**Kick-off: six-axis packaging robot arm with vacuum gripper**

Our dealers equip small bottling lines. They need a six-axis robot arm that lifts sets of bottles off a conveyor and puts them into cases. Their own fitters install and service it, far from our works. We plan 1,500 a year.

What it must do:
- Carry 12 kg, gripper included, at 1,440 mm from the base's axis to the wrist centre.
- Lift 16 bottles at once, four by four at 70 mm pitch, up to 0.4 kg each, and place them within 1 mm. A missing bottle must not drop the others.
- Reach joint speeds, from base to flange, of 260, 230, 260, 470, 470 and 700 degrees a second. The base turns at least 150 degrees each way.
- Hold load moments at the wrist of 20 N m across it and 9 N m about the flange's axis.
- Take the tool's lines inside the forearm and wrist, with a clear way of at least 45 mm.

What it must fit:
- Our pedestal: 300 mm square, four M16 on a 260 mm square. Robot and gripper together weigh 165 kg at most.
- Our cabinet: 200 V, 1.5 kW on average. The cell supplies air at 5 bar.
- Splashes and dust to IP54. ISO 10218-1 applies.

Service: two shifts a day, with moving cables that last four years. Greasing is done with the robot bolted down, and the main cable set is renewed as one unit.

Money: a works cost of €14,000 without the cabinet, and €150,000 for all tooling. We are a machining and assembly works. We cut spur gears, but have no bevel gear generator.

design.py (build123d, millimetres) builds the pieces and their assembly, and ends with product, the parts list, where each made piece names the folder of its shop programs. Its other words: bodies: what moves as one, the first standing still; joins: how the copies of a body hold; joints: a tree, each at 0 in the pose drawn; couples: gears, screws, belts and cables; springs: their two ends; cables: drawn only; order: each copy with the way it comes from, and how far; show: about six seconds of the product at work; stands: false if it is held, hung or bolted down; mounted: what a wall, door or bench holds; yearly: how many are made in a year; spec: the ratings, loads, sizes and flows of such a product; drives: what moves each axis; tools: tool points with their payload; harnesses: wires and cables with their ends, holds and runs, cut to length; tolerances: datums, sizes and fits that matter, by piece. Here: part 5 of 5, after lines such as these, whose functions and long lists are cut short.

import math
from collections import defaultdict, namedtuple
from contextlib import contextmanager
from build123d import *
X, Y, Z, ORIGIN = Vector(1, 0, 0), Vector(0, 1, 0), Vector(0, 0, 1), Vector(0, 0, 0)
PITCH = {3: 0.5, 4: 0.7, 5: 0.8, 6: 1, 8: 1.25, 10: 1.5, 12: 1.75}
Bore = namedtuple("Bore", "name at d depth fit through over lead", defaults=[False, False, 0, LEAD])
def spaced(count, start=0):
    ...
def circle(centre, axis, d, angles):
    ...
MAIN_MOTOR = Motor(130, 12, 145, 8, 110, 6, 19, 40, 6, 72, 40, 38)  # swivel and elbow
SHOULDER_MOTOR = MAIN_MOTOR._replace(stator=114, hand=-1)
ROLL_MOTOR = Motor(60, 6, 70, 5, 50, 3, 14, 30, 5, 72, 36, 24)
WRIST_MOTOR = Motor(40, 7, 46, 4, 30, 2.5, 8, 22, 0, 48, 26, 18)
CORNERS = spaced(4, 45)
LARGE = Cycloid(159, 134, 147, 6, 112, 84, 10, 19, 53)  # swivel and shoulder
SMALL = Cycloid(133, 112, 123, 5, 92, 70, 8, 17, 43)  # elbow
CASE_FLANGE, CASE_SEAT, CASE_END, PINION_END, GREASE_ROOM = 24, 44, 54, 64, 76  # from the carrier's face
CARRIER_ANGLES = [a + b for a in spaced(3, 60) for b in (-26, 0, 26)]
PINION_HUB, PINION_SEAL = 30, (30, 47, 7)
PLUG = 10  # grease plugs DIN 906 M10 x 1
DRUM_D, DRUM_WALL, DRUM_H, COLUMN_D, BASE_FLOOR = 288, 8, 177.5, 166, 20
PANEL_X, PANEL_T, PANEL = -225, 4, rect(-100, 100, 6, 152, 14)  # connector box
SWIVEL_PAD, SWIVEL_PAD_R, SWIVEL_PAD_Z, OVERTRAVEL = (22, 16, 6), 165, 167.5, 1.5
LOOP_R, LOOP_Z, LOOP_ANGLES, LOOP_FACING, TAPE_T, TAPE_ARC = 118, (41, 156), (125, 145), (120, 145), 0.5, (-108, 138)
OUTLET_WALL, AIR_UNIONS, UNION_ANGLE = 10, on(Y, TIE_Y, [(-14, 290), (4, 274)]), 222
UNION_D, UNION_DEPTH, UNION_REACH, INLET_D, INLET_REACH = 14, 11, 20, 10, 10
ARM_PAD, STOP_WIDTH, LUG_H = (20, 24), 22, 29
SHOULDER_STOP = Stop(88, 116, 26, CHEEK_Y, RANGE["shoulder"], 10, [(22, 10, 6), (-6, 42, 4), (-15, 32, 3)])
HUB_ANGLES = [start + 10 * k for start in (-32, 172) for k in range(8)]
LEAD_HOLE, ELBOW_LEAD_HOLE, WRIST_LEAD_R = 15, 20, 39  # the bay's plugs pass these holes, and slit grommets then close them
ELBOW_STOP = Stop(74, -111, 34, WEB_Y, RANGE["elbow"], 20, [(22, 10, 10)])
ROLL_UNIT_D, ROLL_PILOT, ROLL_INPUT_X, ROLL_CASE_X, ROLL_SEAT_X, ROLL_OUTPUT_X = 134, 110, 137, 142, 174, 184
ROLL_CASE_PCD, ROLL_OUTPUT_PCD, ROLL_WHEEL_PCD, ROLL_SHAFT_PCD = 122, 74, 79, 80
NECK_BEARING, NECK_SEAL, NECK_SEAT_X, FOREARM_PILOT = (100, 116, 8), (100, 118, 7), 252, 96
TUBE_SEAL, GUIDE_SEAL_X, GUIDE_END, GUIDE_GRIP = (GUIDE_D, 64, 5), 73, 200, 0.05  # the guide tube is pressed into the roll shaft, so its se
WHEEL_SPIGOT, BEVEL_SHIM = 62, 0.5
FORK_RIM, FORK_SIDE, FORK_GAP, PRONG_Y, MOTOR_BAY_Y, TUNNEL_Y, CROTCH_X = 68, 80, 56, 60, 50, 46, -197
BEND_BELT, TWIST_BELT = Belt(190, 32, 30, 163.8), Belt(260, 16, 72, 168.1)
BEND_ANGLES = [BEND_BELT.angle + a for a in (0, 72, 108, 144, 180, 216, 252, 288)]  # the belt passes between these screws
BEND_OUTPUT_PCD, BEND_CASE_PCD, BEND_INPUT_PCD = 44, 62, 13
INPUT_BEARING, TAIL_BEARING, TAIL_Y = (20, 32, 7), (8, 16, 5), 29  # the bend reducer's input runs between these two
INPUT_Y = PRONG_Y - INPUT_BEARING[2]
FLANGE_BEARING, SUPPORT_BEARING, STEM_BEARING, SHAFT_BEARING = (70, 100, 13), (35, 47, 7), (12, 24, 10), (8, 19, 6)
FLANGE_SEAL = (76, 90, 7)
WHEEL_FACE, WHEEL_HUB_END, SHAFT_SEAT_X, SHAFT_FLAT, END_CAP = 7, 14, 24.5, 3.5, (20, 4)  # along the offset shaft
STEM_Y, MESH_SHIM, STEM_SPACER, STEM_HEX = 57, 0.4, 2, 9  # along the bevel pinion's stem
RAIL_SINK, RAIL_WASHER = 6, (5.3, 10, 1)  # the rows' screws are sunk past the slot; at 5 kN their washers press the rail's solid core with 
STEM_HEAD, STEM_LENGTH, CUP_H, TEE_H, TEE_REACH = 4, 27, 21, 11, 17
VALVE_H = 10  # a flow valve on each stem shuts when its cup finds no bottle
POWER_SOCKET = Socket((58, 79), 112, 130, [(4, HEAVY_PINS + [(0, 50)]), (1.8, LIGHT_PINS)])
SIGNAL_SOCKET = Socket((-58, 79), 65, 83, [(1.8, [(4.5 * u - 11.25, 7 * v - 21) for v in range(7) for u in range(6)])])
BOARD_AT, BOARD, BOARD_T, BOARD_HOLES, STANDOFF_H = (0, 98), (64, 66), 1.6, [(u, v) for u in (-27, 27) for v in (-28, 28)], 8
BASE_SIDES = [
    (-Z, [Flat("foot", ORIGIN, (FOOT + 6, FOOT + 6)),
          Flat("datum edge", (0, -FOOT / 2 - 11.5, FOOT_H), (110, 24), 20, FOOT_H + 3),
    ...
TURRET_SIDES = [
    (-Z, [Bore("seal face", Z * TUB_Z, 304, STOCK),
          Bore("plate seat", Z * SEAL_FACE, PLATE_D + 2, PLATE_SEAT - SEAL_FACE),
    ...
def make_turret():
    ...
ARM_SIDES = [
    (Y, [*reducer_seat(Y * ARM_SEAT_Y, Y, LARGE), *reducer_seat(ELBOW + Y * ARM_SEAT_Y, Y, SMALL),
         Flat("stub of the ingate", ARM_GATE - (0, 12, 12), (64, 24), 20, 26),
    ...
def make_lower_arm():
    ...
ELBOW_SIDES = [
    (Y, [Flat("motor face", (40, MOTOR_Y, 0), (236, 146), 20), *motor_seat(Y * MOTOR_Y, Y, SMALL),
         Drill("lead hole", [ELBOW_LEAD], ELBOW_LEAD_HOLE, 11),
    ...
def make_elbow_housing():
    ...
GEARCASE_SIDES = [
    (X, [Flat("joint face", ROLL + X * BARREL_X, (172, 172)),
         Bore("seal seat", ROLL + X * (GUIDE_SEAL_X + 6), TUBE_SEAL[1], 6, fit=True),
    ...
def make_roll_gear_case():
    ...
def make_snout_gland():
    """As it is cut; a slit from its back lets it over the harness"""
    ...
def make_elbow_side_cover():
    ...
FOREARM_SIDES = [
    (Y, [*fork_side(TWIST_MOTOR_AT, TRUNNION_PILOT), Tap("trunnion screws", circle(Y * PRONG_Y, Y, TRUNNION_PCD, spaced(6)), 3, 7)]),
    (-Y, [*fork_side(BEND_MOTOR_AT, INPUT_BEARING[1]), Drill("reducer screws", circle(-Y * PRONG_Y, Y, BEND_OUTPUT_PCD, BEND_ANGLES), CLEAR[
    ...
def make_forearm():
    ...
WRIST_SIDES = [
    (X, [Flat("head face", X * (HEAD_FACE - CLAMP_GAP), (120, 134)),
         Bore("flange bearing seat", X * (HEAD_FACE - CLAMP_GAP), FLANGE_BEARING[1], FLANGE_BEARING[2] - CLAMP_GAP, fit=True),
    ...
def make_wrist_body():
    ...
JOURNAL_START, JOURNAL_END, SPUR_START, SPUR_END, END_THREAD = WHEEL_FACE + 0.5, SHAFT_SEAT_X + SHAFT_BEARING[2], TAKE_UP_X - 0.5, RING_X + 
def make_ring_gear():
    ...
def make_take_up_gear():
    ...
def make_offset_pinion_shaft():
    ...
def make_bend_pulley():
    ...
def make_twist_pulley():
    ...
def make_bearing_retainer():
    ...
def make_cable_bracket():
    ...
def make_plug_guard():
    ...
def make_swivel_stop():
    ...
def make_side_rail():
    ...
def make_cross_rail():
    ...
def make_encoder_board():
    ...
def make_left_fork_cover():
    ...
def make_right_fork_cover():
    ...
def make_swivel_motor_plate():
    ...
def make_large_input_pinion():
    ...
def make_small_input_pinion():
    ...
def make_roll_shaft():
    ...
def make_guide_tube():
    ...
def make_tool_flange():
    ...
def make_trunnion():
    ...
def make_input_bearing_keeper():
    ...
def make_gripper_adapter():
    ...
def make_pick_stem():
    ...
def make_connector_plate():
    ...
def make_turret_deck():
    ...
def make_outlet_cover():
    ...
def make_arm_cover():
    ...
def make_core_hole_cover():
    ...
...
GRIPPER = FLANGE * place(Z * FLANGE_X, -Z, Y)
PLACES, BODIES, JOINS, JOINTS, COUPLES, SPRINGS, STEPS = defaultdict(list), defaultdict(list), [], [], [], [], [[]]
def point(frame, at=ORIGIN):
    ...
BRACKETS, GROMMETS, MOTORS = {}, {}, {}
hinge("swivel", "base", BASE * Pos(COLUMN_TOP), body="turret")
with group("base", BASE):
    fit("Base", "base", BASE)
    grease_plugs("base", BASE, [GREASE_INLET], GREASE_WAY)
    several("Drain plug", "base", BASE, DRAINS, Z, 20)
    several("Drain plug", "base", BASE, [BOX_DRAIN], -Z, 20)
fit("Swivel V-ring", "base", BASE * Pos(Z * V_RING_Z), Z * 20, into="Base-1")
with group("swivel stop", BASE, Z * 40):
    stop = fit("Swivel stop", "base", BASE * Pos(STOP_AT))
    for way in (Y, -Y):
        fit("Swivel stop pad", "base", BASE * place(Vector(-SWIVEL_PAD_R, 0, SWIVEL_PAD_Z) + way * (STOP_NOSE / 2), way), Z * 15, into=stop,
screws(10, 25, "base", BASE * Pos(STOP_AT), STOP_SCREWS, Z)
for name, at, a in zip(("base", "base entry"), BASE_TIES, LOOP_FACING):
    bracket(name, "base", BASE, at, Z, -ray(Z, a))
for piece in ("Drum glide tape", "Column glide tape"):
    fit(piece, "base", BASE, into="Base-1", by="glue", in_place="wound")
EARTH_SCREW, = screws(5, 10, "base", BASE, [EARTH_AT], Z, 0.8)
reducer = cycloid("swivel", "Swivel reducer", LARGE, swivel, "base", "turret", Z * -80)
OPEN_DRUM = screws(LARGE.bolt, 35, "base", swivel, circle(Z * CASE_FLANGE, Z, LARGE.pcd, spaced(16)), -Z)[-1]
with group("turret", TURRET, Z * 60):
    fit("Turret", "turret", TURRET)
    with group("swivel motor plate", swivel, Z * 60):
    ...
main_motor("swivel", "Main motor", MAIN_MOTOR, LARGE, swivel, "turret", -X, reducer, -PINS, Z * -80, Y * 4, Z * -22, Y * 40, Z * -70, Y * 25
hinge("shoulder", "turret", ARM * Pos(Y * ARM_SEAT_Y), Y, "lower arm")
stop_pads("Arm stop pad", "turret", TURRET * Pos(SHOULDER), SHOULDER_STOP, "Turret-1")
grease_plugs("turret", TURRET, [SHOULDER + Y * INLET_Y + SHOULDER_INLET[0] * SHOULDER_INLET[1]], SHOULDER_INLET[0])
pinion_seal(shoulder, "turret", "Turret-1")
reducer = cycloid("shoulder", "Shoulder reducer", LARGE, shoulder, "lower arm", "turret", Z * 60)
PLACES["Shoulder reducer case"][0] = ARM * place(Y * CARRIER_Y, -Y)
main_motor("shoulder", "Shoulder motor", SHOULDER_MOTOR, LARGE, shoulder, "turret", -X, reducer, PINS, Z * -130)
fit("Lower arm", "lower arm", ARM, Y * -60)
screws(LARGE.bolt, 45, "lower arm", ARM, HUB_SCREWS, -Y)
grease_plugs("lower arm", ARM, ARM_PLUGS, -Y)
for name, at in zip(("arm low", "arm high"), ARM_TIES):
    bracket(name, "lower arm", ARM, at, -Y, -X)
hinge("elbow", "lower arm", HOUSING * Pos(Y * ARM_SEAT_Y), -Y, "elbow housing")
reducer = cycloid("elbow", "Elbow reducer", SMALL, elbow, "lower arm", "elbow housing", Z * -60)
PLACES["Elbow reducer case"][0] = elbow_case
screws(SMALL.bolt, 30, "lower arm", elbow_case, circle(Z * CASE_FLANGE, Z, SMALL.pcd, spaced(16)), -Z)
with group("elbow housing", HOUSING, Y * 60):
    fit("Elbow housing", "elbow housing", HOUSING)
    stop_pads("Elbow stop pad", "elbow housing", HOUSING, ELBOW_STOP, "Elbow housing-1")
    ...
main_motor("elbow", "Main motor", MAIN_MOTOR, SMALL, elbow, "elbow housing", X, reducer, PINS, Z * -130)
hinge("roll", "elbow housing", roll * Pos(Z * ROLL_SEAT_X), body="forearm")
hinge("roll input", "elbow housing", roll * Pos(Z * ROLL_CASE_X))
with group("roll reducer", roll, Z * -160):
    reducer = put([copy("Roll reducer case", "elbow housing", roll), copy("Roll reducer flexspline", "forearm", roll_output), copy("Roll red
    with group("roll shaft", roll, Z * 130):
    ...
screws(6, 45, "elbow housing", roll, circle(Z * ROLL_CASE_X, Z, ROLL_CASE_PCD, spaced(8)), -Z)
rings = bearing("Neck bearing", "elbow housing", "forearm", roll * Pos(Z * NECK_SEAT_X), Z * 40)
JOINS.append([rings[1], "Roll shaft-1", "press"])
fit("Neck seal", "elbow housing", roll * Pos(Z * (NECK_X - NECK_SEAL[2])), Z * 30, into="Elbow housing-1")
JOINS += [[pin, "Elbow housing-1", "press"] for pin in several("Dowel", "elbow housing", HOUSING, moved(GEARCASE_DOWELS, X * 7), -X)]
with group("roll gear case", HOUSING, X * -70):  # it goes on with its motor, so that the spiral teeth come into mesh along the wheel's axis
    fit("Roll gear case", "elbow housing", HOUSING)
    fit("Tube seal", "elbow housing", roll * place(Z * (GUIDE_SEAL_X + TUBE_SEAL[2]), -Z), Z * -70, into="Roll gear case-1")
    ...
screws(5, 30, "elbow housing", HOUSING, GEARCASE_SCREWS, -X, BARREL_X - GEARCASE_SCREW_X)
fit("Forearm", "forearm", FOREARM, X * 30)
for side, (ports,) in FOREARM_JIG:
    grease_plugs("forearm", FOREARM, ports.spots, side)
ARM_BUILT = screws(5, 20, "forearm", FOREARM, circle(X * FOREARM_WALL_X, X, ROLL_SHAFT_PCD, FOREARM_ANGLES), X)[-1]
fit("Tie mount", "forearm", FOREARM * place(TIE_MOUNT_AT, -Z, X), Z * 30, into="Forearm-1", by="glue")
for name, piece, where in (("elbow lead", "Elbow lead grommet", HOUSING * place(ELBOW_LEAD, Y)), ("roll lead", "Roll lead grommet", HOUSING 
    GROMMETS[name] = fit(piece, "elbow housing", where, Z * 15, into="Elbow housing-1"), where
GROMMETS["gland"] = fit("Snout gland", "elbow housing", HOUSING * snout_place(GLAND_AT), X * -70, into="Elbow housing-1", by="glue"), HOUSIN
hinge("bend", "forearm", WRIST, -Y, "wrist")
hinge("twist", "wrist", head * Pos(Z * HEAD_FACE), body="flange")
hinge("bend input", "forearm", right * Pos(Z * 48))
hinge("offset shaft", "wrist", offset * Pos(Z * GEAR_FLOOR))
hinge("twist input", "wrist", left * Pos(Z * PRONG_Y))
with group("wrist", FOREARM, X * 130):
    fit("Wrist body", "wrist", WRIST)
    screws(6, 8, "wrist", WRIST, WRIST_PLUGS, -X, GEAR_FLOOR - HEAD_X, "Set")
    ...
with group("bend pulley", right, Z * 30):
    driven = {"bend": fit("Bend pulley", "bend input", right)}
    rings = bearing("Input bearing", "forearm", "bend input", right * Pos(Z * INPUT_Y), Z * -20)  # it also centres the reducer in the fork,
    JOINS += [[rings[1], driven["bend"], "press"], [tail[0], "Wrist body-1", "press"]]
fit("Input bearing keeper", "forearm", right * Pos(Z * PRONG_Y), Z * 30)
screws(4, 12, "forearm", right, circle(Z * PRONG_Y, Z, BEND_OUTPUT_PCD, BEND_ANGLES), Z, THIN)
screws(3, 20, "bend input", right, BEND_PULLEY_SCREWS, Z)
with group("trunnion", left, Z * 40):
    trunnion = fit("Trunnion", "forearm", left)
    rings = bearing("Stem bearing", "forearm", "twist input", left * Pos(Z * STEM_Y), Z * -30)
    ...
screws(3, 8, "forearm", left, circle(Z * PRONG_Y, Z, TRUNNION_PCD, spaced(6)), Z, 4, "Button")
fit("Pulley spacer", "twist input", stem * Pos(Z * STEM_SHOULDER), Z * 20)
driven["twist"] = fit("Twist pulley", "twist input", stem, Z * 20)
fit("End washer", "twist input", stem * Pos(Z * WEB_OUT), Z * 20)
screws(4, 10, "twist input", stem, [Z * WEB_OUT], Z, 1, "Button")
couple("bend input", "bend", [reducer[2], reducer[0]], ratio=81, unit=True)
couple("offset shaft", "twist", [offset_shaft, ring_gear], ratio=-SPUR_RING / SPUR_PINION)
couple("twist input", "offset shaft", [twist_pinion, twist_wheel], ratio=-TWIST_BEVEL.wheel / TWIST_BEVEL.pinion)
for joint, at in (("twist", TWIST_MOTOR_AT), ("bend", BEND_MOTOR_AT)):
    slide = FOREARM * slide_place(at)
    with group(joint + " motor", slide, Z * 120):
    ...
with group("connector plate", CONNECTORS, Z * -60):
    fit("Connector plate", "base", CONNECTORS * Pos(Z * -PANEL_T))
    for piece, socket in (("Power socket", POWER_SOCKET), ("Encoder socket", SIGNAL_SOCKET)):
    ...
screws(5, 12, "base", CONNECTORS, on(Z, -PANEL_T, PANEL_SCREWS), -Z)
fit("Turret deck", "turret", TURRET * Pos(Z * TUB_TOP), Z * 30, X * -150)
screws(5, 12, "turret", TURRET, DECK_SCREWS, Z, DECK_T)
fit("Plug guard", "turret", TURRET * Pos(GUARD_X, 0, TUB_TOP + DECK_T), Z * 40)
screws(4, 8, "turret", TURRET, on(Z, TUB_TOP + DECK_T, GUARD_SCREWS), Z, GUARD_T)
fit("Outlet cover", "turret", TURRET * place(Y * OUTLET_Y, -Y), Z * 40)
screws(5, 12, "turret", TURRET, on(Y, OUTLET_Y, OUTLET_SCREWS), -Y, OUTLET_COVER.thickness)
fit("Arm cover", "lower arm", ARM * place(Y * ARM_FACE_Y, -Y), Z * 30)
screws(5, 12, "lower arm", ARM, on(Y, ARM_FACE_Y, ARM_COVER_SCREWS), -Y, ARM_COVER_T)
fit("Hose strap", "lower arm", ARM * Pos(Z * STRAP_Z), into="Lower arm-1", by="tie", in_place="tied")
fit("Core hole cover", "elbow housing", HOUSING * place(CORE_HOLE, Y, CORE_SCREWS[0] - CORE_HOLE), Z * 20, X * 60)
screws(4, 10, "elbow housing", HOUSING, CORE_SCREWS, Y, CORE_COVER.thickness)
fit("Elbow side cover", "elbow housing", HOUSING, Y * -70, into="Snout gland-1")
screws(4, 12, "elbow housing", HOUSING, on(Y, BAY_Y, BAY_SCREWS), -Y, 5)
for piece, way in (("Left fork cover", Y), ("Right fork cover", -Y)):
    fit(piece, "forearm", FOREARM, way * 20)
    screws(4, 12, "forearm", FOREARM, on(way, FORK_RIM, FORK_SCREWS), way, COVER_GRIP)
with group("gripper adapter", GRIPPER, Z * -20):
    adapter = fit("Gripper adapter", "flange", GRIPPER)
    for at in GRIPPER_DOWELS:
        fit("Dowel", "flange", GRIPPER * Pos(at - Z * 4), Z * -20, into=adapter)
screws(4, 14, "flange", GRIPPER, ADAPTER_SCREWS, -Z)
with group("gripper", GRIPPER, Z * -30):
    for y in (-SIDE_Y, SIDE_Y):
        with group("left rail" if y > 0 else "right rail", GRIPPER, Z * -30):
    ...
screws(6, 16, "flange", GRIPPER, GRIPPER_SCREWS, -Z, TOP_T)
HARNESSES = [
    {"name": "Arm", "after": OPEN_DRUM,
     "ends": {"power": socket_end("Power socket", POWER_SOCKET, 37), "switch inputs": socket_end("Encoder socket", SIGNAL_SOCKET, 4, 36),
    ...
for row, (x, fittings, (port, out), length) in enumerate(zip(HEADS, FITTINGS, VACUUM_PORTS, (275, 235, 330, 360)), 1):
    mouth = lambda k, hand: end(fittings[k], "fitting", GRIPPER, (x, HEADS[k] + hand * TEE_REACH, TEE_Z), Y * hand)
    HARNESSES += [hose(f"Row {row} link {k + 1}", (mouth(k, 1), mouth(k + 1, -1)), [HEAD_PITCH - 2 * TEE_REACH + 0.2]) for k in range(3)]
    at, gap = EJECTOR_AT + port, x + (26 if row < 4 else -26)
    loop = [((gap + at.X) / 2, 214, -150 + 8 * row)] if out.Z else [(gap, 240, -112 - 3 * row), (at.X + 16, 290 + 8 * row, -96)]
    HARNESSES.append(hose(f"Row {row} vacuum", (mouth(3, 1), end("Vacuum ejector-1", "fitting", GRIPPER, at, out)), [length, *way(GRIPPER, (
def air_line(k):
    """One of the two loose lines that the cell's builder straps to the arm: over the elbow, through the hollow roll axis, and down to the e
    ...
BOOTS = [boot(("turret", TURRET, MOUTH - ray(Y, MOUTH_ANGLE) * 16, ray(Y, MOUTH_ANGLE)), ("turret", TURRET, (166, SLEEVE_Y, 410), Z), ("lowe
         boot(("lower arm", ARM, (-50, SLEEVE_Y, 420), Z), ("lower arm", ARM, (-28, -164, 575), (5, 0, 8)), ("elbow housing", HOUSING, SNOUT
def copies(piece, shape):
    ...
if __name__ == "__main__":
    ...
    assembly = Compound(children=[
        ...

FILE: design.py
        *copies("Swivel stop", make_swivel_stop()),  # Swivel stop
        *copies("Swivel stop pad", make_stop_pad(SWIVEL_PAD)),  # Swivel stop pad
        *copies("Cap screw M10x25 with thread lock", make_cap_screw(10, 25)),  # Cap screw M10x25 with thread lock
        *copies("Cable bracket", make_cable_bracket()),  # Cable bracket
        *copies("Drum glide tape", make_glide_tape((DRUM_D / 2 - DRUM_WALL - 1.42, 32), (DRUM_D / 2 - DRUM_WALL - 0.54, 172))),  # Drum glide tape
        *copies("Column glide tape", make_glide_tape((COLUMN_D / 2 - 0.09, 30), (COLUMN_D / 2 - 0.95, 130))),  # Column glide tape
        *copies("Cap screw M5x10 with thread lock", make_cap_screw(5, 10)),  # Cap screw M5x10 with thread lock
        *copies("Swivel reducer case", make_reducer_case(LARGE, spaced(16))),  # Swivel reducer case
        *copies("Swivel reducer carrier", make_reducer_carrier(LARGE)),  # Swivel reducer carrier
        *copies("Swivel reducer crank", make_reducer_crank(LARGE)),  # Swivel reducer crank
        *copies("Carrier O-ring", make_o_ring(52)),  # Carrier O-ring
        *copies("Large case O-ring", make_o_ring(LARGE.body - 3.6)),  # Large case O-ring
        *copies("Cap screw M6x35 with thread lock", make_cap_screw(6, 35)),  # Cap screw M6x35 with thread lock
        *copies("Turret", make_turret()),  # Turret
        *copies("Swivel motor plate", make_swivel_motor_plate()),  # Swivel motor plate
        *copies("Pinion seal", make_lip_seal(PINION_SEAL)),  # Pinion seal
        *copies("Set screw M8x6 with thread lock", make_set_screw(8, 6)),  # Set screw M8x6 with thread lock
        *copies("Cap screw M8x30 with thread lock", make_cap_screw(8, 30)),  # Cap screw M8x30 with thread lock
        *copies("Air union", make_air_union()),  # Air union
        *copies("Union nut", make_thin_nut(UNION_D, 17)),  # Union nut
        *copies("Cap screw M10x30 with thread lock", make_cap_screw(10, 30)),  # Cap screw M10x30 with thread lock
        *copies("Main motor stator", make_motor_stator(MAIN_MOTOR)),  # Main motor stator
        *copies("Main motor brake", make_motor_brake(MAIN_MOTOR)),  # Main motor brake
        *copies("Main motor encoder", make_motor_encoder(MAIN_MOTOR)),  # Main motor encoder
        *copies("Main motor rotor", make_motor_rotor(MAIN_MOTOR)),  # Main motor rotor
        *copies("Large input pinion", make_large_input_pinion()),  # Large input pinion
        *copies("Sealing ring", make_ring(6.2, 9.9, 1)),  # Sealing ring
        *copies("Cap screw M6x70 with thread lock", make_cap_screw(6, 70)),  # Cap screw M6x70 with thread lock
        *copies("Arm stop pad", make_stop_pad((*ARM_PAD, SHOULDER_STOP.buffer))),  # Arm stop pad
        *copies("Shoulder reducer case", make_reducer_case(LARGE, HUB_ANGLES, tapped=True)),  # Shoulder reducer case
        *copies("Shoulder reducer carrier", make_reducer_carrier(LARGE)),  # Shoulder reducer carrier
        *copies("Shoulder reducer crank", make_reducer_crank(LARGE)),  # Shoulder reducer crank
        *copies("Shoulder motor stator", make_motor_stator(SHOULDER_MOTOR)),  # Shoulder motor stator
        *copies("Shoulder motor brake", make_motor_brake(SHOULDER_MOTOR)),  # Shoulder motor brake
        *copies("Shoulder motor encoder", make_motor_encoder(SHOULDER_MOTOR)),  # Shoulder motor encoder
        *copies("Shoulder motor rotor", make_motor_rotor(SHOULDER_MOTOR)),  # Shoulder motor rotor
        *copies("Lower arm", make_lower_arm()),  # Lower arm
        *copies("Cap screw M6x45 with thread lock", make_cap_screw(6, 45)),  # Cap screw M6x45 with thread lock
        *copies("Elbow reducer case", make_reducer_case(SMALL, spaced(16))),  # Elbow reducer case
        *copies("Elbow reducer carrier", make_reducer_carrier(SMALL)),  # Elbow reducer carrier
        *copies("Elbow reducer crank", make_reducer_crank(SMALL)),  # Elbow reducer crank
        *copies("Small case O-ring", make_o_ring(SMALL.body - 3.6)),  # Small case O-ring
        *copies("Cap screw M5x30 with thread lock", make_cap_screw(5, 30)),  # Cap screw M5x30 with thread lock
        *copies("Elbow housing", make_elbow_housing()),  # Elbow housing
        *copies("Elbow stop pad", make_stop_pad((*ARM_PAD, ELBOW_STOP.buffer))),  # Elbow stop pad
        *copies("Drain plug", make_drain_plug()),  # Drain plug
        *copies("Tool socket", make_tool_socket()),  # Tool socket
        *copies("Small input pinion", make_small_input_pinion()),  # Small input pinion
        *copies("Roll reducer case", make_roll_reducer_case()),  # Roll reducer case
        *copies("Roll reducer flexspline", make_roll_reducer_flexspline()),  # Roll reducer flexspline
        *copies("Roll reducer wave generator", make_roll_reducer_wave_generator()),  # Roll reducer wave generator
        *copies("Roll shaft", make_roll_shaft()),  # Roll shaft
        *copies("Guide tube", make_guide_tube()),  # Guide tube
        *copies("Cap screw M5x16 with thread lock", make_cap_screw(5, 16)),  # Cap screw M5x16 with thread lock
        *copies("Roll wheel shim", make_roll_wheel_shim()),  # Roll wheel shim
        *copies("Roll bevel wheel", make_roll_bevel_wheel()),  # Roll bevel wheel
        *copies("Cap screw M3x10 with thread lock", make_cap_screw(3, 10)),  # Cap screw M3x10 with thread lock
        *copies("Neck bearing outer ring", make_bearing_ring(NECK_BEARING, inner=False)),  # Neck bearing outer ring
        *copies("Neck bearing inner ring", make_bearing_ring(NECK_BEARING, inner=True)),  # Neck bearing inner ring
        *copies("Neck seal", make_lip_seal(NECK_SEAL)),  # Neck seal
        *copies("Dowel", make_dowel()),  # Dowel
        *copies("Roll gear case", make_roll_gear_case()),  # Roll gear case
        *copies("Tube seal", make_lip_seal(TUBE_SEAL)),  # Tube seal
        *copies("Roll motor stator", make_motor_stator(ROLL_MOTOR)),  # Roll motor stator
        *copies("Roll motor brake", make_motor_brake(ROLL_MOTOR)),  # Roll motor brake
        *copies("Roll motor encoder", make_motor_encoder(ROLL_MOTOR)),  # Roll motor encoder
        *copies("Roll motor rotor", make_motor_rotor(ROLL_MOTOR)),  # Roll motor rotor
        *copies("Roll pinion shim", make_ring(6, 12, BEVEL_SHIM)),  # Roll pinion shim
        *copies("Roll bevel pinion", make_roll_bevel_pinion()),  # Roll bevel pinion
        *copies("Forearm", make_forearm()),  # Forearm
        *copies("Cap screw M5x20 with thread lock", make_cap_screw(5, 20)),  # Cap screw M5x20 with thread lock
        *copies("Tie mount", make_tie_mount()),  # Tie mount
        *copies("Lead grommet", make_grommet(LEAD_HOLE, 7.5)),  # Lead grommet
        *copies("Elbow lead grommet", make_grommet(ELBOW_LEAD_HOLE, 7)),  # Elbow lead grommet
        *copies("Roll lead grommet", make_grommet(LEAD_HOLE, 6)),  # Roll lead grommet
        *copies("Wrist body", make_wrist_body()),  # Wrist body
        *copies("Set screw M6x8 with thread lock", make_set_screw(6, 8)),  # Set screw M6x8 with thread lock
        *copies("Needle bearing cup", make_needle_bearing_cup()),  # Needle bearing cup
        *copies("Needle bearing needles", make_needle_bearing_needles()),  # Needle bearing needles
        *copies("Offset shaft bearing outer ring", make_bearing_ring(SHAFT_BEARING, inner=False)),  # Offset shaft bearing outer ring
        *copies("Offset shaft bearing inner ring", make_bearing_ring(SHAFT_BEARING, inner=True)),  # Offset shaft bearing inner ring
        *copies("Offset pinion shaft", make_offset_pinion_shaft()),  # Offset pinion shaft
        *copies("Wheel spacer", make_ring(8.1, 10, SHAFT_SEAT_X - WHEEL_HUB_END)),  # Wheel spacer
        *copies("Twist bevel wheel", make_twist_bevel_wheel()),  # Twist bevel wheel
        *copies("End washer", make_ring(4.3, 12, 1)),  # End washer
        *copies("Button screw M4x10 with thread lock", make_button_screw(4, 10)),  # Button screw M4x10 with thread lock
        *copies("End cap", make_end_cap()),  # End cap
        *copies("Tool flange", make_tool_flange()),  # Tool flange
        *copies("Flange bearing outer ring", make_bearing_ring(FLANGE_BEARING, inner=False)),  # Flange bearing outer ring
        *copies("Flange bearing inner ring", make_bearing_ring(FLANGE_BEARING, inner=True)),  # Flange bearing inner ring
        *copies("Clamp ring", make_clamp_ring()),  # Clamp ring
        *copies("Ring gear", make_ring_gear()),  # Ring gear
        *copies("Cap screw M3x16 with thread lock", make_cap_screw(3, 16)),  # Cap screw M3x16 with thread lock
        *copies("Gear spring", make_gear_spring()),  # Gear spring
        *copies("Take-up gear", make_take_up_gear()),  # Take-up gear
        *copies("Gear circlip", make_gear_circlip()),  # Gear circlip
        *copies("Bearing retainer", make_bearing_retainer()),  # Bearing retainer
        *copies("Cap screw M4x12 with thread lock", make_cap_screw(4, 12)),  # Cap screw M4x12 with thread lock
        *copies("Flange seal", make_lip_seal(FLANGE_SEAL)),  # Flange seal
        *copies("Support bearing outer ring", make_bearing_ring(SUPPORT_BEARING, inner=False)),  # Support bearing outer ring
        *copies("Support bearing inner ring", make_bearing_ring(SUPPORT_BEARING, inner=True)),  # Support bearing inner ring
        *copies("Tail bearing outer ring", make_bearing_ring(TAIL_BEARING, inner=False)),  # Tail bearing outer ring
        *copies("Tail bearing inner ring", make_bearing_ring(TAIL_BEARING, inner=True)),  # Tail bearing inner ring
        *copies("Bend reducer case", make_bend_reducer_case()),  # Bend reducer case
        *copies("Bend reducer flexspline", make_bend_reducer_flexspline()),  # Bend reducer flexspline
        *copies("Bend reducer wave generator", make_bend_reducer_wave_generator()),  # Bend reducer wave generator
        *copies("Cap screw M3x20 with thread lock", make_cap_screw(3, 20)),  # Cap screw M3x20 with thread lock
        *copies("Bend pulley", make_bend_pulley()),  # Bend pulley
        *copies("Input bearing outer ring", make_bearing_ring(INPUT_BEARING, inner=False)),  # Input bearing outer ring
        *copies("Input bearing inner ring", make_bearing_ring(INPUT_BEARING, inner=True)),  # Input bearing inner ring
        *copies("Input bearing keeper", make_input_bearing_keeper()),  # Input bearing keeper
        *copies("Trunnion", make_trunnion()),  # Trunnion
        *copies("Stem bearing outer ring", make_bearing_ring(STEM_BEARING, inner=False)),  # Stem bearing outer ring
        *copies("Stem bearing inner ring", make_bearing_ring(STEM_BEARING, inner=True)),  # Stem bearing inner ring
        *copies("Twist bevel pinion", make_twist_bevel_pinion()),  # Twist bevel pinion
        *copies("Twist mesh shim", make_ring(12.1, 15, MESH_SHIM)),  # Twist mesh shim
        *copies("Trunnion O-ring", make_o_ring(SUPPORT_BEARING[0], 1.5)),  # Trunnion O-ring
        *copies("Button screw M3x8 with thread lock", make_button_screw(3, 8)),  # Button screw M3x8 with thread lock
        *copies("Pulley spacer", make_ring(12.1, 16, STEM_SPACER)),  # Pulley spacer
        *copies("Twist pulley", make_twist_pulley()),  # Twist pulley
        *copies("Wrist motor stator", make_motor_stator(WRIST_MOTOR)),  # Wrist motor stator
        *copies("Wrist motor brake", make_motor_brake(WRIST_MOTOR)),  # Wrist motor brake
        *copies("Wrist motor encoder", make_motor_encoder(WRIST_MOTOR)),  # Wrist motor encoder
        *copies("Wrist motor rotor", make_motor_rotor(WRIST_MOTOR)),  # Wrist motor rotor
        *copies("Wrist motor plate", make_wrist_motor_plate()),  # Wrist motor plate
        *copies("Cap screw M4x8 with thread lock", make_cap_screw(4, 8)),  # Cap screw M4x8 with thread lock
        *copies("Twist motor pulley", make_motor_pulley(TWIST_BELT.driver)),  # Twist motor pulley
        *copies("Set screw M3x4 with thread lock", make_set_screw(3, 4)),  # Set screw M3x4 with thread lock
        *copies("Cap screw M4x10 with thread lock", make_cap_screw(4, 10)),  # Cap screw M4x10 with thread lock
        *copies("Twist belt", make_belt(TWIST_BELT)),  # Twist belt
        *copies("Bend motor pulley", make_motor_pulley(BEND_BELT.driver)),  # Bend motor pulley
        *copies("Bend belt", make_belt(BEND_BELT)),  # Bend belt
        *copies("Connector plate", make_connector_plate()),  # Connector plate
        *copies("Power socket", make_panel_socket(POWER_SOCKET)),  # Power socket
        *copies("Encoder socket", make_panel_socket(SIGNAL_SOCKET)),  # Encoder socket
        *copies("Air inlet", make_air_inlet()),  # Air inlet
        *copies("Inlet nut", make_thin_nut(INLET_D)),  # Inlet nut
        *copies("Standoff", make_standoff()),  # Standoff
        *copies("Encoder board", make_encoder_board()),  # Encoder board
        *copies("Cap screw M3x6 with thread lock", make_cap_screw(3, 6)),  # Cap screw M3x6 with thread lock
        *copies("Battery pack", make_battery()),  # Battery pack
        *copies("Cap screw M5x12 with thread lock", make_cap_screw(5, 12)),  # Cap screw M5x12 with thread lock
        *copies("Turret deck", make_turret_deck()),  # Turret deck
        *copies("Plug guard", make_plug_guard()),  # Plug guard
        *copies("Outlet cover", make_outlet_cover()),  # Outlet cover
        *copies("Arm cover", make_arm_cover()),  # Arm cover
        *copies("Hose strap", make_hose_strap()),  # Hose strap
        *copies("Core hole cover", make_core_hole_cover()),  # Core hole cover
        *copies("Snout gland", make_snout_gland()),  # Snout gland
        *copies("Elbow side cover", make_elbow_side_cover()),  # Elbow side cover
        *copies("Left fork cover", make_left_fork_cover()),  # Left fork cover
        *copies("Right fork cover", make_right_fork_cover()),  # Right fork cover
        *copies("Gripper adapter", make_gripper_adapter()),  # Gripper adapter
        *copies("Cap screw M4x14 with thread lock", make_cap_screw(4, 14)),  # Cap screw M4x14 with thread lock
        *copies("Side rail", make_side_rail()),  # Side rail
        *copies("Slot nut", make_slot_nut()),  # Slot nut
        *copies("Rail cap", make_rail_cap()),  # Rail cap
        *copies("Gripper plate", make_gripper_plate()),  # Gripper plate
        *copies("Button screw M5x12 with thread lock", make_button_screw(5, 12)),  # Button screw M5x12 with thread lock
        *copies("Cross rail", make_cross_rail()),  # Cross rail
        *copies("Pick stem", make_pick_stem()),  # Pick stem
        *copies("Stem nut", make_thin_nut()),  # Stem nut
        *copies("Flow valve", make_flow_valve()),  # Flow valve
        *copies("Push-in elbow", make_push_in_fitting([Y])),  # Push-in elbow
        *copies("Push-in tee", make_push_in_fitting([Y, -Y])),  # Push-in tee
        *copies("Suction cup", make_suction_cup()),  # Suction cup
        *copies("Vacuum switch", make_vacuum_switch()),  # Vacuum switch
        *copies("Rail washer", make_ring(*RAIL_WASHER)),  # Rail washer
        *copies("Cap screw M5x25 with thread lock", make_cap_screw(5, 25)),  # Cap screw M5x25 with thread lock
        *copies("Vacuum ejector", make_ejector()),  # Vacuum ejector
        *copies("Cap screw M6x16 with thread lock", make_cap_screw(6, 16)),  # Cap screw M6x16 with thread lock
    ])


BLUE = "#1f7fd0 paint"


def made(name, material, finish, **words):
    return {name: {"folder": name.lower().replace(" ", "_").replace("-", "_"), "material": material, "finish": finish, **words}}


def bought(name, sold_as, material, finish, grams, **words):
    return {name: {"bought": sold_as, "material": material, "finish": finish, "grams": grams, **words}}


def threads(d, spots, way, male=False, pitch=None):
    return [{"male": male, "d": d, "pitch": pitch or PITCH[d], "from": list(Vector(s)), "to": list(Vector(s) + way)} for s in spots]


def motor_pieces(name, sold_as, size, grams):
    tapped = {"rotor": threads(size.key, [Z * -size.reach] * bool(size.key), Z * 16), "stator": threads(4, circle(ORIGIN, Z, size.pcd, CORNERS), Z * size.flange) * (size is WRIST_MOTOR)}
    return {k: v for part, g in zip(("stator", "rotor", "brake", "encoder"), grams)
            for k, v in bought(f"{name} {part}", sold_as, "steel", "bright steel" if part == "rotor" else "black paint", g, threads=tapped.get(part, [])).items()}


def cycloid_pieces(name, sold_as, unit, grams, tapped=()):
    return {**bought(name + " case", sold_as, "alloy steel", BLUE, grams[0], threads=threads(unit.bolt, circle(Z * CASE_SEAT, Z, unit.pcd, tapped), Z * (CASE_FLANGE - CASE_SEAT))),
            **bought(name + " carrier", sold_as, "alloy steel", "grey steel", grams[1], threads=threads(unit.carrier_bolt, circle(ORIGIN, Z, unit.carrier_pcd, CARRIER_ANGLES), Z * 17)),
            **bought(name + " crank", sold_as, "case-hardened steel", "bright steel", grams[2])}


def bearing_pieces(name, sold_as, grams):
    return {**bought(name + " outer ring", sold_as, "bearing steel", "ground steel", round(0.65 * grams, 1)), **bought(name + " inner ring", sold_as, "bearing steel", "ground steel", round(0.35 * grams, 1))}


def seal_piece(name, size, grams):
    return bought(name, "rotary shaft seal {} x {} x {}, type A, NBR".format(*size), "rubber NBR", "black rubber", grams)


def seats(sides):
    return {"features": [{"at": list(Vector(f.at) - up * min(f.depth / 2, 5)), "d": f.d, "size": "H9" if f.name in ("case pilot", "plate pilot") else "H7"}
                         for up, features in sides for f in features if isinstance(f, Bore) and f.fit]}


ROLL_UNIT = "strain wave reducer, large-bore hollow unit 40 with input bearings and crossed roller output bearing, 30 to 1, 68 N m, bore 56"
BEND_UNIT = "strain wave reducer, flat unit 20 with crossed roller output bearing, 80 to 1, 24 N m"
NEEDLE_UNIT = "drawn cup needle bearing HK1010, 10 x 14 x 10"

product = {
    "name": "Six-axis industrial robot arm for packaging, 12 kg, with vacuum gripper",
    "yearly": 1500,
    "pieces": {
        **made("Base", "cast iron", BLUE), **made("Turret", "ductile iron", BLUE),
        **{k: v for name in ("Lower arm", "Elbow housing", "Roll gear case", "Elbow side cover", "Forearm", "Left fork cover", "Right fork cover", "Wrist body") for k, v in made(name, "aluminium A356", BLUE).items()},
        **{k: v for name in ("Connector plate", "Turret deck", "Plug guard") for k, v in made(name, "mild steel S235", BLUE).items()},
        **{k: v for name in ("Outlet cover", "Arm cover", "Core hole cover") for k, v in made(name, "steel DC01", BLUE).items()},
        **{k: v for name in ("Cable bracket", "Wrist motor plate", "Clamp ring", "Input bearing keeper") for k, v in made(name, "steel DC01", "zinc steel").items()},
        **made("Swivel motor plate", "steel C45", "blackened steel"), **made("Swivel stop", "mild steel S235", "zinc steel"),
        **made("Large input pinion", "case-hardening steel 16MnCr5", "bright steel"), **made("Small input pinion", "case-hardening steel 16MnCr5", "bright steel"),
        **made("Offset pinion shaft", "case-hardening steel 16MnCr5", "bright steel"), **made("Ring gear", "case-hardening steel 16MnCr5", "bright steel"),
        **made("Roll shaft", "steel C45", "blackened steel"), **made("Guide tube", "steel C45", "blackened steel"),
        **made("Tool flange", "alloy steel 42CrMo4", "blackened steel"), **made("Trunnion", "steel C45", "blackened steel"),
        **made("Take-up gear", "case-hardening steel 16MnCr5", "bright steel"), **made("Gear spring", "spring steel", "bright steel"),
        **made("Bend pulley", "aluminium 7075-T6", "aluminium"), **made("Twist pulley", "aluminium 7075-T6", "aluminium"), **made("Bearing retainer", "aluminium 6061-T6", BLUE),
        **made("Encoder board", "FR4", "green"), **made("Snout gland", "foam", "black rubber"),
        **made("Gripper adapter", "aluminium 6061-T6", "aluminium"), **made("Gripper plate", "aluminium 6061-T6", "aluminium"),
        **made("Side rail", "aluminium 6063-T6", "aluminium"), **made("Cross rail", "aluminium 6063-T6", "aluminium"),
        **made("Pick stem", "brass C360", "nickel"),
        **motor_pieces("Main motor", "AC servo motor 800 W 200 V, 3.8 N m, peak 11.5 N m, 5000 rpm, 130 flange, with 24 V brake 9.8 N m and absolute encoder", MAIN_MOTOR, (3900, 1700, 1600, 300)),
        **motor_pieces("Shoulder motor", "AC servo motor 1300 W 200 V, 6.2 N m, peak 18.6 N m, 4500 rpm, 130 flange, with 24 V brake 19.6 N m and absolute encoder", SHOULDER_MOTOR, (6000, 2800, 1600, 300)),
        **motor_pieces("Roll motor", "AC servo motor 400 W 200 V, 1.27 N m, peak 4.4 N m, 6000 rpm, 60 flange, IP67 with oil seal and moulded leads, 24 V brake 1.27 N m and absolute encoder", ROLL_MOTOR, (800, 380, 450, 70)),
        **motor_pieces("Wrist motor", "AC servo motor 150 W 200 V, 0.48 N m, peak 1.6 N m, 6000 rpm, 40 flange tapped M4, with 24 V brake 0.48 N m and absolute encoder", WRIST_MOTOR, (280, 130, 200, 40)),
        **cycloid_pieces("Swivel reducer", "two-stage cycloidal reducer 159, 111.6 to 1, 500 N m, with main bearings for 1660 N m, plain case holes", LARGE, (2500, 3000, 290)),
        **cycloid_pieces("Shoulder reducer", "two-stage cycloidal reducer 159, 111.6 to 1, 500 N m, with main bearings for 1660 N m, tapped case", LARGE, (2500, 3000, 290), HUB_ANGLES),
        **cycloid_pieces("Elbow reducer", "two-stage cycloidal reducer 133, 101.2 to 1, 245 N m, with main bearings for 784 N m", SMALL, (1700, 1700, 200)),
        **bought("Roll reducer case", ROLL_UNIT, "alloy steel", "grey steel", 1450),
        **bought("Roll reducer flexspline", ROLL_UNIT, "alloy steel", "bright steel", 700, threads=threads(5, circle(Z * ROLL_OUTPUT_X, Z, ROLL_OUTPUT_PCD, spaced(10)), Z * -12)),
        **bought("Roll reducer wave generator", ROLL_UNIT, "bearing steel", "bright steel", 850, threads=threads(3, circle(Z * ROLL_INPUT_X, Z, ROLL_WHEEL_PCD, CORNERS), Z * 7.5)),
        **bought("Bend reducer case", BEND_UNIT, "alloy steel", "grey steel", 270),
        **bought("Bend reducer flexspline", BEND_UNIT, "alloy steel", "bright steel", 150, threads=threads(4, circle(Z * FORK_GAP, Z, BEND_OUTPUT_PCD, BEND_ANGLES), Z * -10)),
        **bought("Bend reducer wave generator", BEND_UNIT, "bearing steel", "bright steel", 130, threads=threads(3, circle(Z * INPUT_Y, Z, BEND_INPUT_PCD, spaced(3)), Z * -8)),
        **bought("Roll bevel wheel", "spiral bevel gear, module 1.5, 48 teeth, 35 degrees, hardened and lapped, bore 56, spigot 62", "case-hardened steel", "bright steel", 310),
        **bought("Roll bevel pinion", "spiral bevel gear, module 1.5, 19 teeth, 35 degrees, hardened and lapped, bore 14 with keyway", "case-hardened steel", "bright steel", 105),

        **bought("Roll wheel shim", "peelable flange shim 62 x 87 x 0.5", "steel", "bright steel", 11), **bought("Roll pinion shim", "shim ring 6 x 12 x 0.5 DIN 988, picked in steps of 0.05", "steel", "bright steel", 0.3),
        **bought("Twist bevel wheel", "bevel gear, module 1.25, 21 teeth, hardened and lapped, bore 8 with a flat", "case-hardened steel", "bright steel", 15),
        **bought("Twist bevel pinion", "bevel gear on its stem, module 1.25, 14 teeth, hardened and lapped", "case-hardened steel", "bright steel", 19, threads=threads(4, [Z * STEM_END], Z * -END_THREAD)),
        **bought("Bend motor pulley", "timing pulley HTD 3M, 32 teeth, 9 mm belt, bore 8", "aluminium 6061", "aluminium", 23, threads=threads(3, [(4, 0, PULLEY_SCREW_Y)], X * 3.5)),
        **bought("Twist motor pulley", "timing pulley HTD 3M, 16 teeth, 9 mm belt, bore 8", "aluminium 6061", "aluminium", 6, threads=threads(3, [(4, 0, PULLEY_SCREW_Y)], X * 3.5)),
        **bought("Bend belt", "timing belt HTD 3M, 3 mm pitch, 9 wide, endless, 570 long", "rubber", "black rubber", 11, flexible=True),
        **bought("Twist belt", "timing belt HTD 3M, 3 mm pitch, 9 wide, endless, 780 long", "rubber", "black rubber", 16, flexible=True),
        **bearing_pieces("Neck bearing", "thin section bearing 100 x 116 x 8, radial, sealed, 7.6 kN", 130),
        **bearing_pieces("Flange bearing", "preloaded cross roller bearing RB7013, bore 70, outside 100, 13 wide, 19.4 kN", 350),
        **bearing_pieces("Support bearing", "thin section bearing 35 x 47 x 7, radial, sealed, 4.3 kN", 29),
        **bearing_pieces("Stem bearing", "double row angular contact bearing 3901-2RS, 12 x 24 x 10, sealed, one-piece rings, 3.3 kN", 18),
        **bearing_pieces("Offset shaft bearing", "deep groove ball bearing 698, 8 x 19 x 6, 2.2 kN", 7), **bearing_pieces("Tail bearing", "BEARING 688", 4),
        **bearing_pieces("Input bearing", "deep groove ball bearing 6804-2RS, 20 x 32 x 7, sealed, 4 kN", 18),
        **bought("Needle bearing cup", NEEDLE_UNIT, "case-hardened sheet steel", "bright steel", 2.2),
        **bought("Needle bearing needles", NEEDLE_UNIT, "bearing steel 100Cr6 needles in a steel cage", "bright steel", 1.8),
        **bought("Sealing ring", "sealing ring DIN 7603 A, 6 x 10 x 1", "copper", "copper", 0.4),
        **seal_piece("Pinion seal", PINION_SEAL, 12), **seal_piece("Neck seal", NECK_SEAL, 30),
        **seal_piece("Flange seal", FLANGE_SEAL, 18), **seal_piece("Tube seal", TUBE_SEAL, 8),
        "Carrier O-ring": {"bought": "ORING 52x2"}, "Large case O-ring": {"bought": "ORING 130x2"}, "Small case O-ring": {"bought": "ORING 108x2"}, "Trunnion O-ring": {"bought": "ORING 35x1.5"},
        **bought("Grease plug", "taper screw plug DIN 906 M10 x 1", "steel", BLUE, 3, threads=threads(PLUG, [ORIGIN], Z * -8, True, 1)),
        **bought("Swivel V-ring", "V-ring seal VL-275, for shafts of 265 to 290, NBR", "rubber NBR", "black rubber", 34),
        **bought("Swivel stop pad", "buffer plate 22 x 16 x 6, polyurethane 95 Shore A", "rubber", "black rubber", 2.6),
        **bought("Arm stop pad", "buffer plate 20 x 24 x 10, polyurethane 95 Shore A", "rubber", "black rubber", 6), **bought("Elbow stop pad", "buffer block 20 x 24 x 20, polyurethane 95 Shore A", "rubber", "black rubber", 12),
        **{k: v for name, bore, hole, grams in (("Lead grommet", 7.5, LEAD_HOLE, 2), ("Roll lead grommet", 6, LEAD_HOLE, 2), ("Elbow lead grommet", 7, ELBOW_LEAD_HOLE, 4))
           for k, v in bought(name, f"slit rubber cable bush, bore {bore}, for a hole of {hole}", "rubber", "black rubber", grams).items()},
        **{k: v for name, width, grams in (("Drum glide tape", 140, 38), ("Column glide tape", 100, 17))
           for k, v in bought(name, f"self-adhesive nylon glide tape {TAPE_T} x {width}", "PA6", "white plastic", grams, flexible=True).items()},
        **bought("Drain plug", "breather and drain plug M10 x 1 taper, with a sintered filter, IP55", "brass", "nickel", 3, threads=threads(PLUG, [ORIGIN], Z * -8, True, 1)),
        **bought("Tool socket", "panel socket M8, 4 poles, IP67, on a thread M10 x 1", "brass", "nickel", 9, threads=threads(PLUG, [ORIGIN], Z * -9, True, 1)),
        **bought("Power socket", "heavy-duty modular bulkhead connector 24 B, four modules of 3 contacts 40 A 690 V, two of 12 contacts 10 A 250 V, and earth", "aluminium", "grey paint", 360),
        **bought("Encoder socket", "heavy-duty bulkhead connector 10 B, 42 contacts 10 A 250 V", "aluminium", "grey paint", 190),
        **bought("Battery pack", "encoder backup battery pack 3.6 V 4.8 Ah, two primary lithium AA cells with fuse, in a holder with leads", "plastic", "black plastic", 50),
        **bought("Standoff", "hexagon standoff M3 x 8, male and female", "brass", "nickel", 2, threads=threads(3, [ORIGIN], Z * -PANEL_T, True) + threads(3, [Z * STANDOFF_H], Z * -6)),
        **bought("Wheel spacer", "ground spacer sleeve 8.1 x 10 x 10.5, picked in steps of 0.02", "steel", "bright steel", 2), **bought("Pulley spacer", "support ring 12.1 x 16 x 2", "steel", "bright steel", 1.4),
        **bought("End cap", "sealing end cap 20 x 4, NBR on steel", "rubber NBR", "black rubber", 3),
        **bought("Gear circlip", "light external circlip for a shaft of 54, 0.9 thick", "spring steel", "blackened steel", 3),
        **bought("Twist mesh shim", "shim ring 12.1 x 15 x 0.4, picked in steps of 0.02", "steel", "bright steel", 0.2), **bought("End washer", "large washer ISO 7093 M4", "steel", "zinc steel", 0.8),
        **bought("Slot nut", "slot nut M5 for a 6 mm slot", "steel", "zinc steel", 3, threads=threads(5, [Z * -0.5], Z * -4.8)),
        **bought("Rail cap", "end cap for profile 25 x 50", "PA6", "black plastic", 5),  # its pegs are sold barbed
        **bought("Suction cup", "bellows suction cup 25 mm, 1.5 folds, stroke 6 mm, NBR, M5 male, 17 N", "rubber NBR", "black rubber", 7, threads=threads(5, [ORIGIN], Z * 4.5, True)),
        **bought("Push-in tee", "push-in branch tee M5, 6 mm tube, swivelling", "PBT", "black plastic", 7, threads=threads(5, [ORIGIN], Z * -4, True)),
        **bought("Push-in elbow", "push-in elbow M5, 6 mm tube, swivelling", "PBT", "black plastic", 5, threads=threads(5, [ORIGIN], Z * -4, True)),
        **bought("Flow valve", "vacuum flow valve M5, male and female, shuts above 5 l/min down to a bleed of 0.4 mm", "aluminium", "aluminium", 1.5,
                 threads=threads(5, [ORIGIN], Z * -4, True) + threads(5, [Z * VALVE_H], Z * -5)),
        **bought("Vacuum switch", "electronic vacuum switch with plug-in stem for a 6 mm fitting, two wires, 24 V, set to 0.45 bar below the room", "PBT", "black plastic", 5),
        **bought("Vacuum ejector", "twin vacuum ejector, 4 bar, suction 2 x 60 l/min, two 10 mm inlets, four 6 mm vacuum ports", "aluminium", "grey paint", 210),
        **bought("Air union", "bulkhead push-in elbow M14 x 1, from 6 mm to 10 mm tube", "brass", "nickel", 28, threads=threads(UNION_D, [ORIGIN], Z * (OUTLET_WALL + 5), True, 1)),
        **bought("Union nut", "thin bulkhead nut M14 x 1", "brass", "nickel", 3, threads=threads(UNION_D, [ORIGIN], Z * 4, pitch=1)),
        **bought("Air inlet", "bulkhead push-in union M10 x 1, 6 mm tube", "brass", "nickel", 17, threads=threads(INLET_D, [ORIGIN], Z * INLET_REACH, True, 1)),
        **bought("Inlet nut", "thin bulkhead nut M10 x 1", "brass", "nickel", 3, threads=threads(INLET_D, [ORIGIN], Z * 4, pitch=1)),
        **bought("Hose strap", "cable tie 3.6 x 370", "PA6", "white plastic", 2, flexible=True), **bought("Tie mount", "self-adhesive cable tie mount 19 x 19", "PA6", "black plastic", 1),
        "Dowel": {"bought": "ISO2338 4x12"}, "Stem nut": {"bought": "ISO4035 M8"}, "Rail washer": {"bought": "ISO7089 M5"},
        **{name: {"bought": f"{standard} {name.split()[2]}", "finish": BLUE if name.startswith(("Cap screw M5x12", "Cap screw M5x30", "Cap screw M6x45", "Cap screw M4x10", "Cap screw M4x12")) else "blackened steel"}
           for kind, standard in (("Cap screw", "ISO4762"), ("Button screw", "ISO7380"), ("Set screw", "ISO4026")) for name in PLACES if name.startswith(kind)},
    },
    "bodies": dict(BODIES),
    "joins": JOINS,
    "joints": JOINTS,
    "couples": COUPLES,
    "springs": SPRINGS,
    # Stretched out with 12 kg in all at the flange, shoulder, elbow and bend hold about 475, 165 and 13 N m; their brakes give 2,180, 990 and 36.
    "drives": [{"joint": joint, "by": [MOTORS[joint][0][0], MOTORS[joint][0][3]], "rated": rated, "peak": peak, "speed": speed, "brake": True, **words}
               for joint, rated, peak, speed, words in (("swivel", 360, 1000, 260, {}), ("shoulder", 500, 1250, 230, {}), ("elbow", 245, 610, 260, {}),
                                                        ("roll", 34, 110, 470, {}), ("bend", 24, 51, 470, {}), ("twist", 10, 30, 700, {"with": "bend"}))],
    "tools": [{"on": "Tool flange-1", "at": point(GRIPPER), "payload_kg": 12}],
    "harnesses": HARNESSES,
    # Rails and air are listed with the wiring. The cell keeps roll, bend and twist to what this gripper, its cord and its two loose lines allow;
    # the ranges are the bare robot's, and lines and boots are drawn without a cut length
    "cables": [air_line(0), air_line(1), *BOOTS],
    "order": STEPS[0],
    "stands": False,
    "mounted": ["Base-1"],  # by the cell's four M16 anchors
    "tolerances": {name: seats(sides) for name, sides in (("Base", BASE_SIDES), ("Turret", TURRET_SIDES), ("Lower arm", ARM_SIDES), ("Elbow housing", ELBOW_SIDES),
                                                          ("Roll gear case", GEARCASE_SIDES), ("Forearm", FOREARM_SIDES), ("Wrist body", WRIST_SIDES))},
    "spec": {"grams": 135000, "ip": 54, "volts": 200, "watts": 1500,
             "flows": [{"of": "air", "bar": 0.6, "in": point(PLACES["Suction cup"][0], Z * -12), "out": point(PLACES["Push-in elbow"][0], (0, TEE_REACH - 2, TEE_H)), "bore": 2}]},
    "show": [{"move": {"shoulder": 30, "elbow": 10, "bend": 20}, "seconds": 1},
             {"move": {"shoulder": -8, "elbow": 22, "bend": -30}, "seconds": 1},
             {"move": {"swivel": -100, "twist": -100}, "seconds": 1.3},
             {"move": {"shoulder": 42, "elbow": 34, "bend": 8}, "seconds": 1},
             {"move": {"swivel": 75, "shoulder": 0, "elbow": 35, "roll": 60, "bend": 20, "twist": 90}, "seconds": 1.8},
             {"move": {"swivel": 0, "elbow": 0, "roll": 0, "bend": 0, "twist": 0}, "seconds": 1.2}],
}
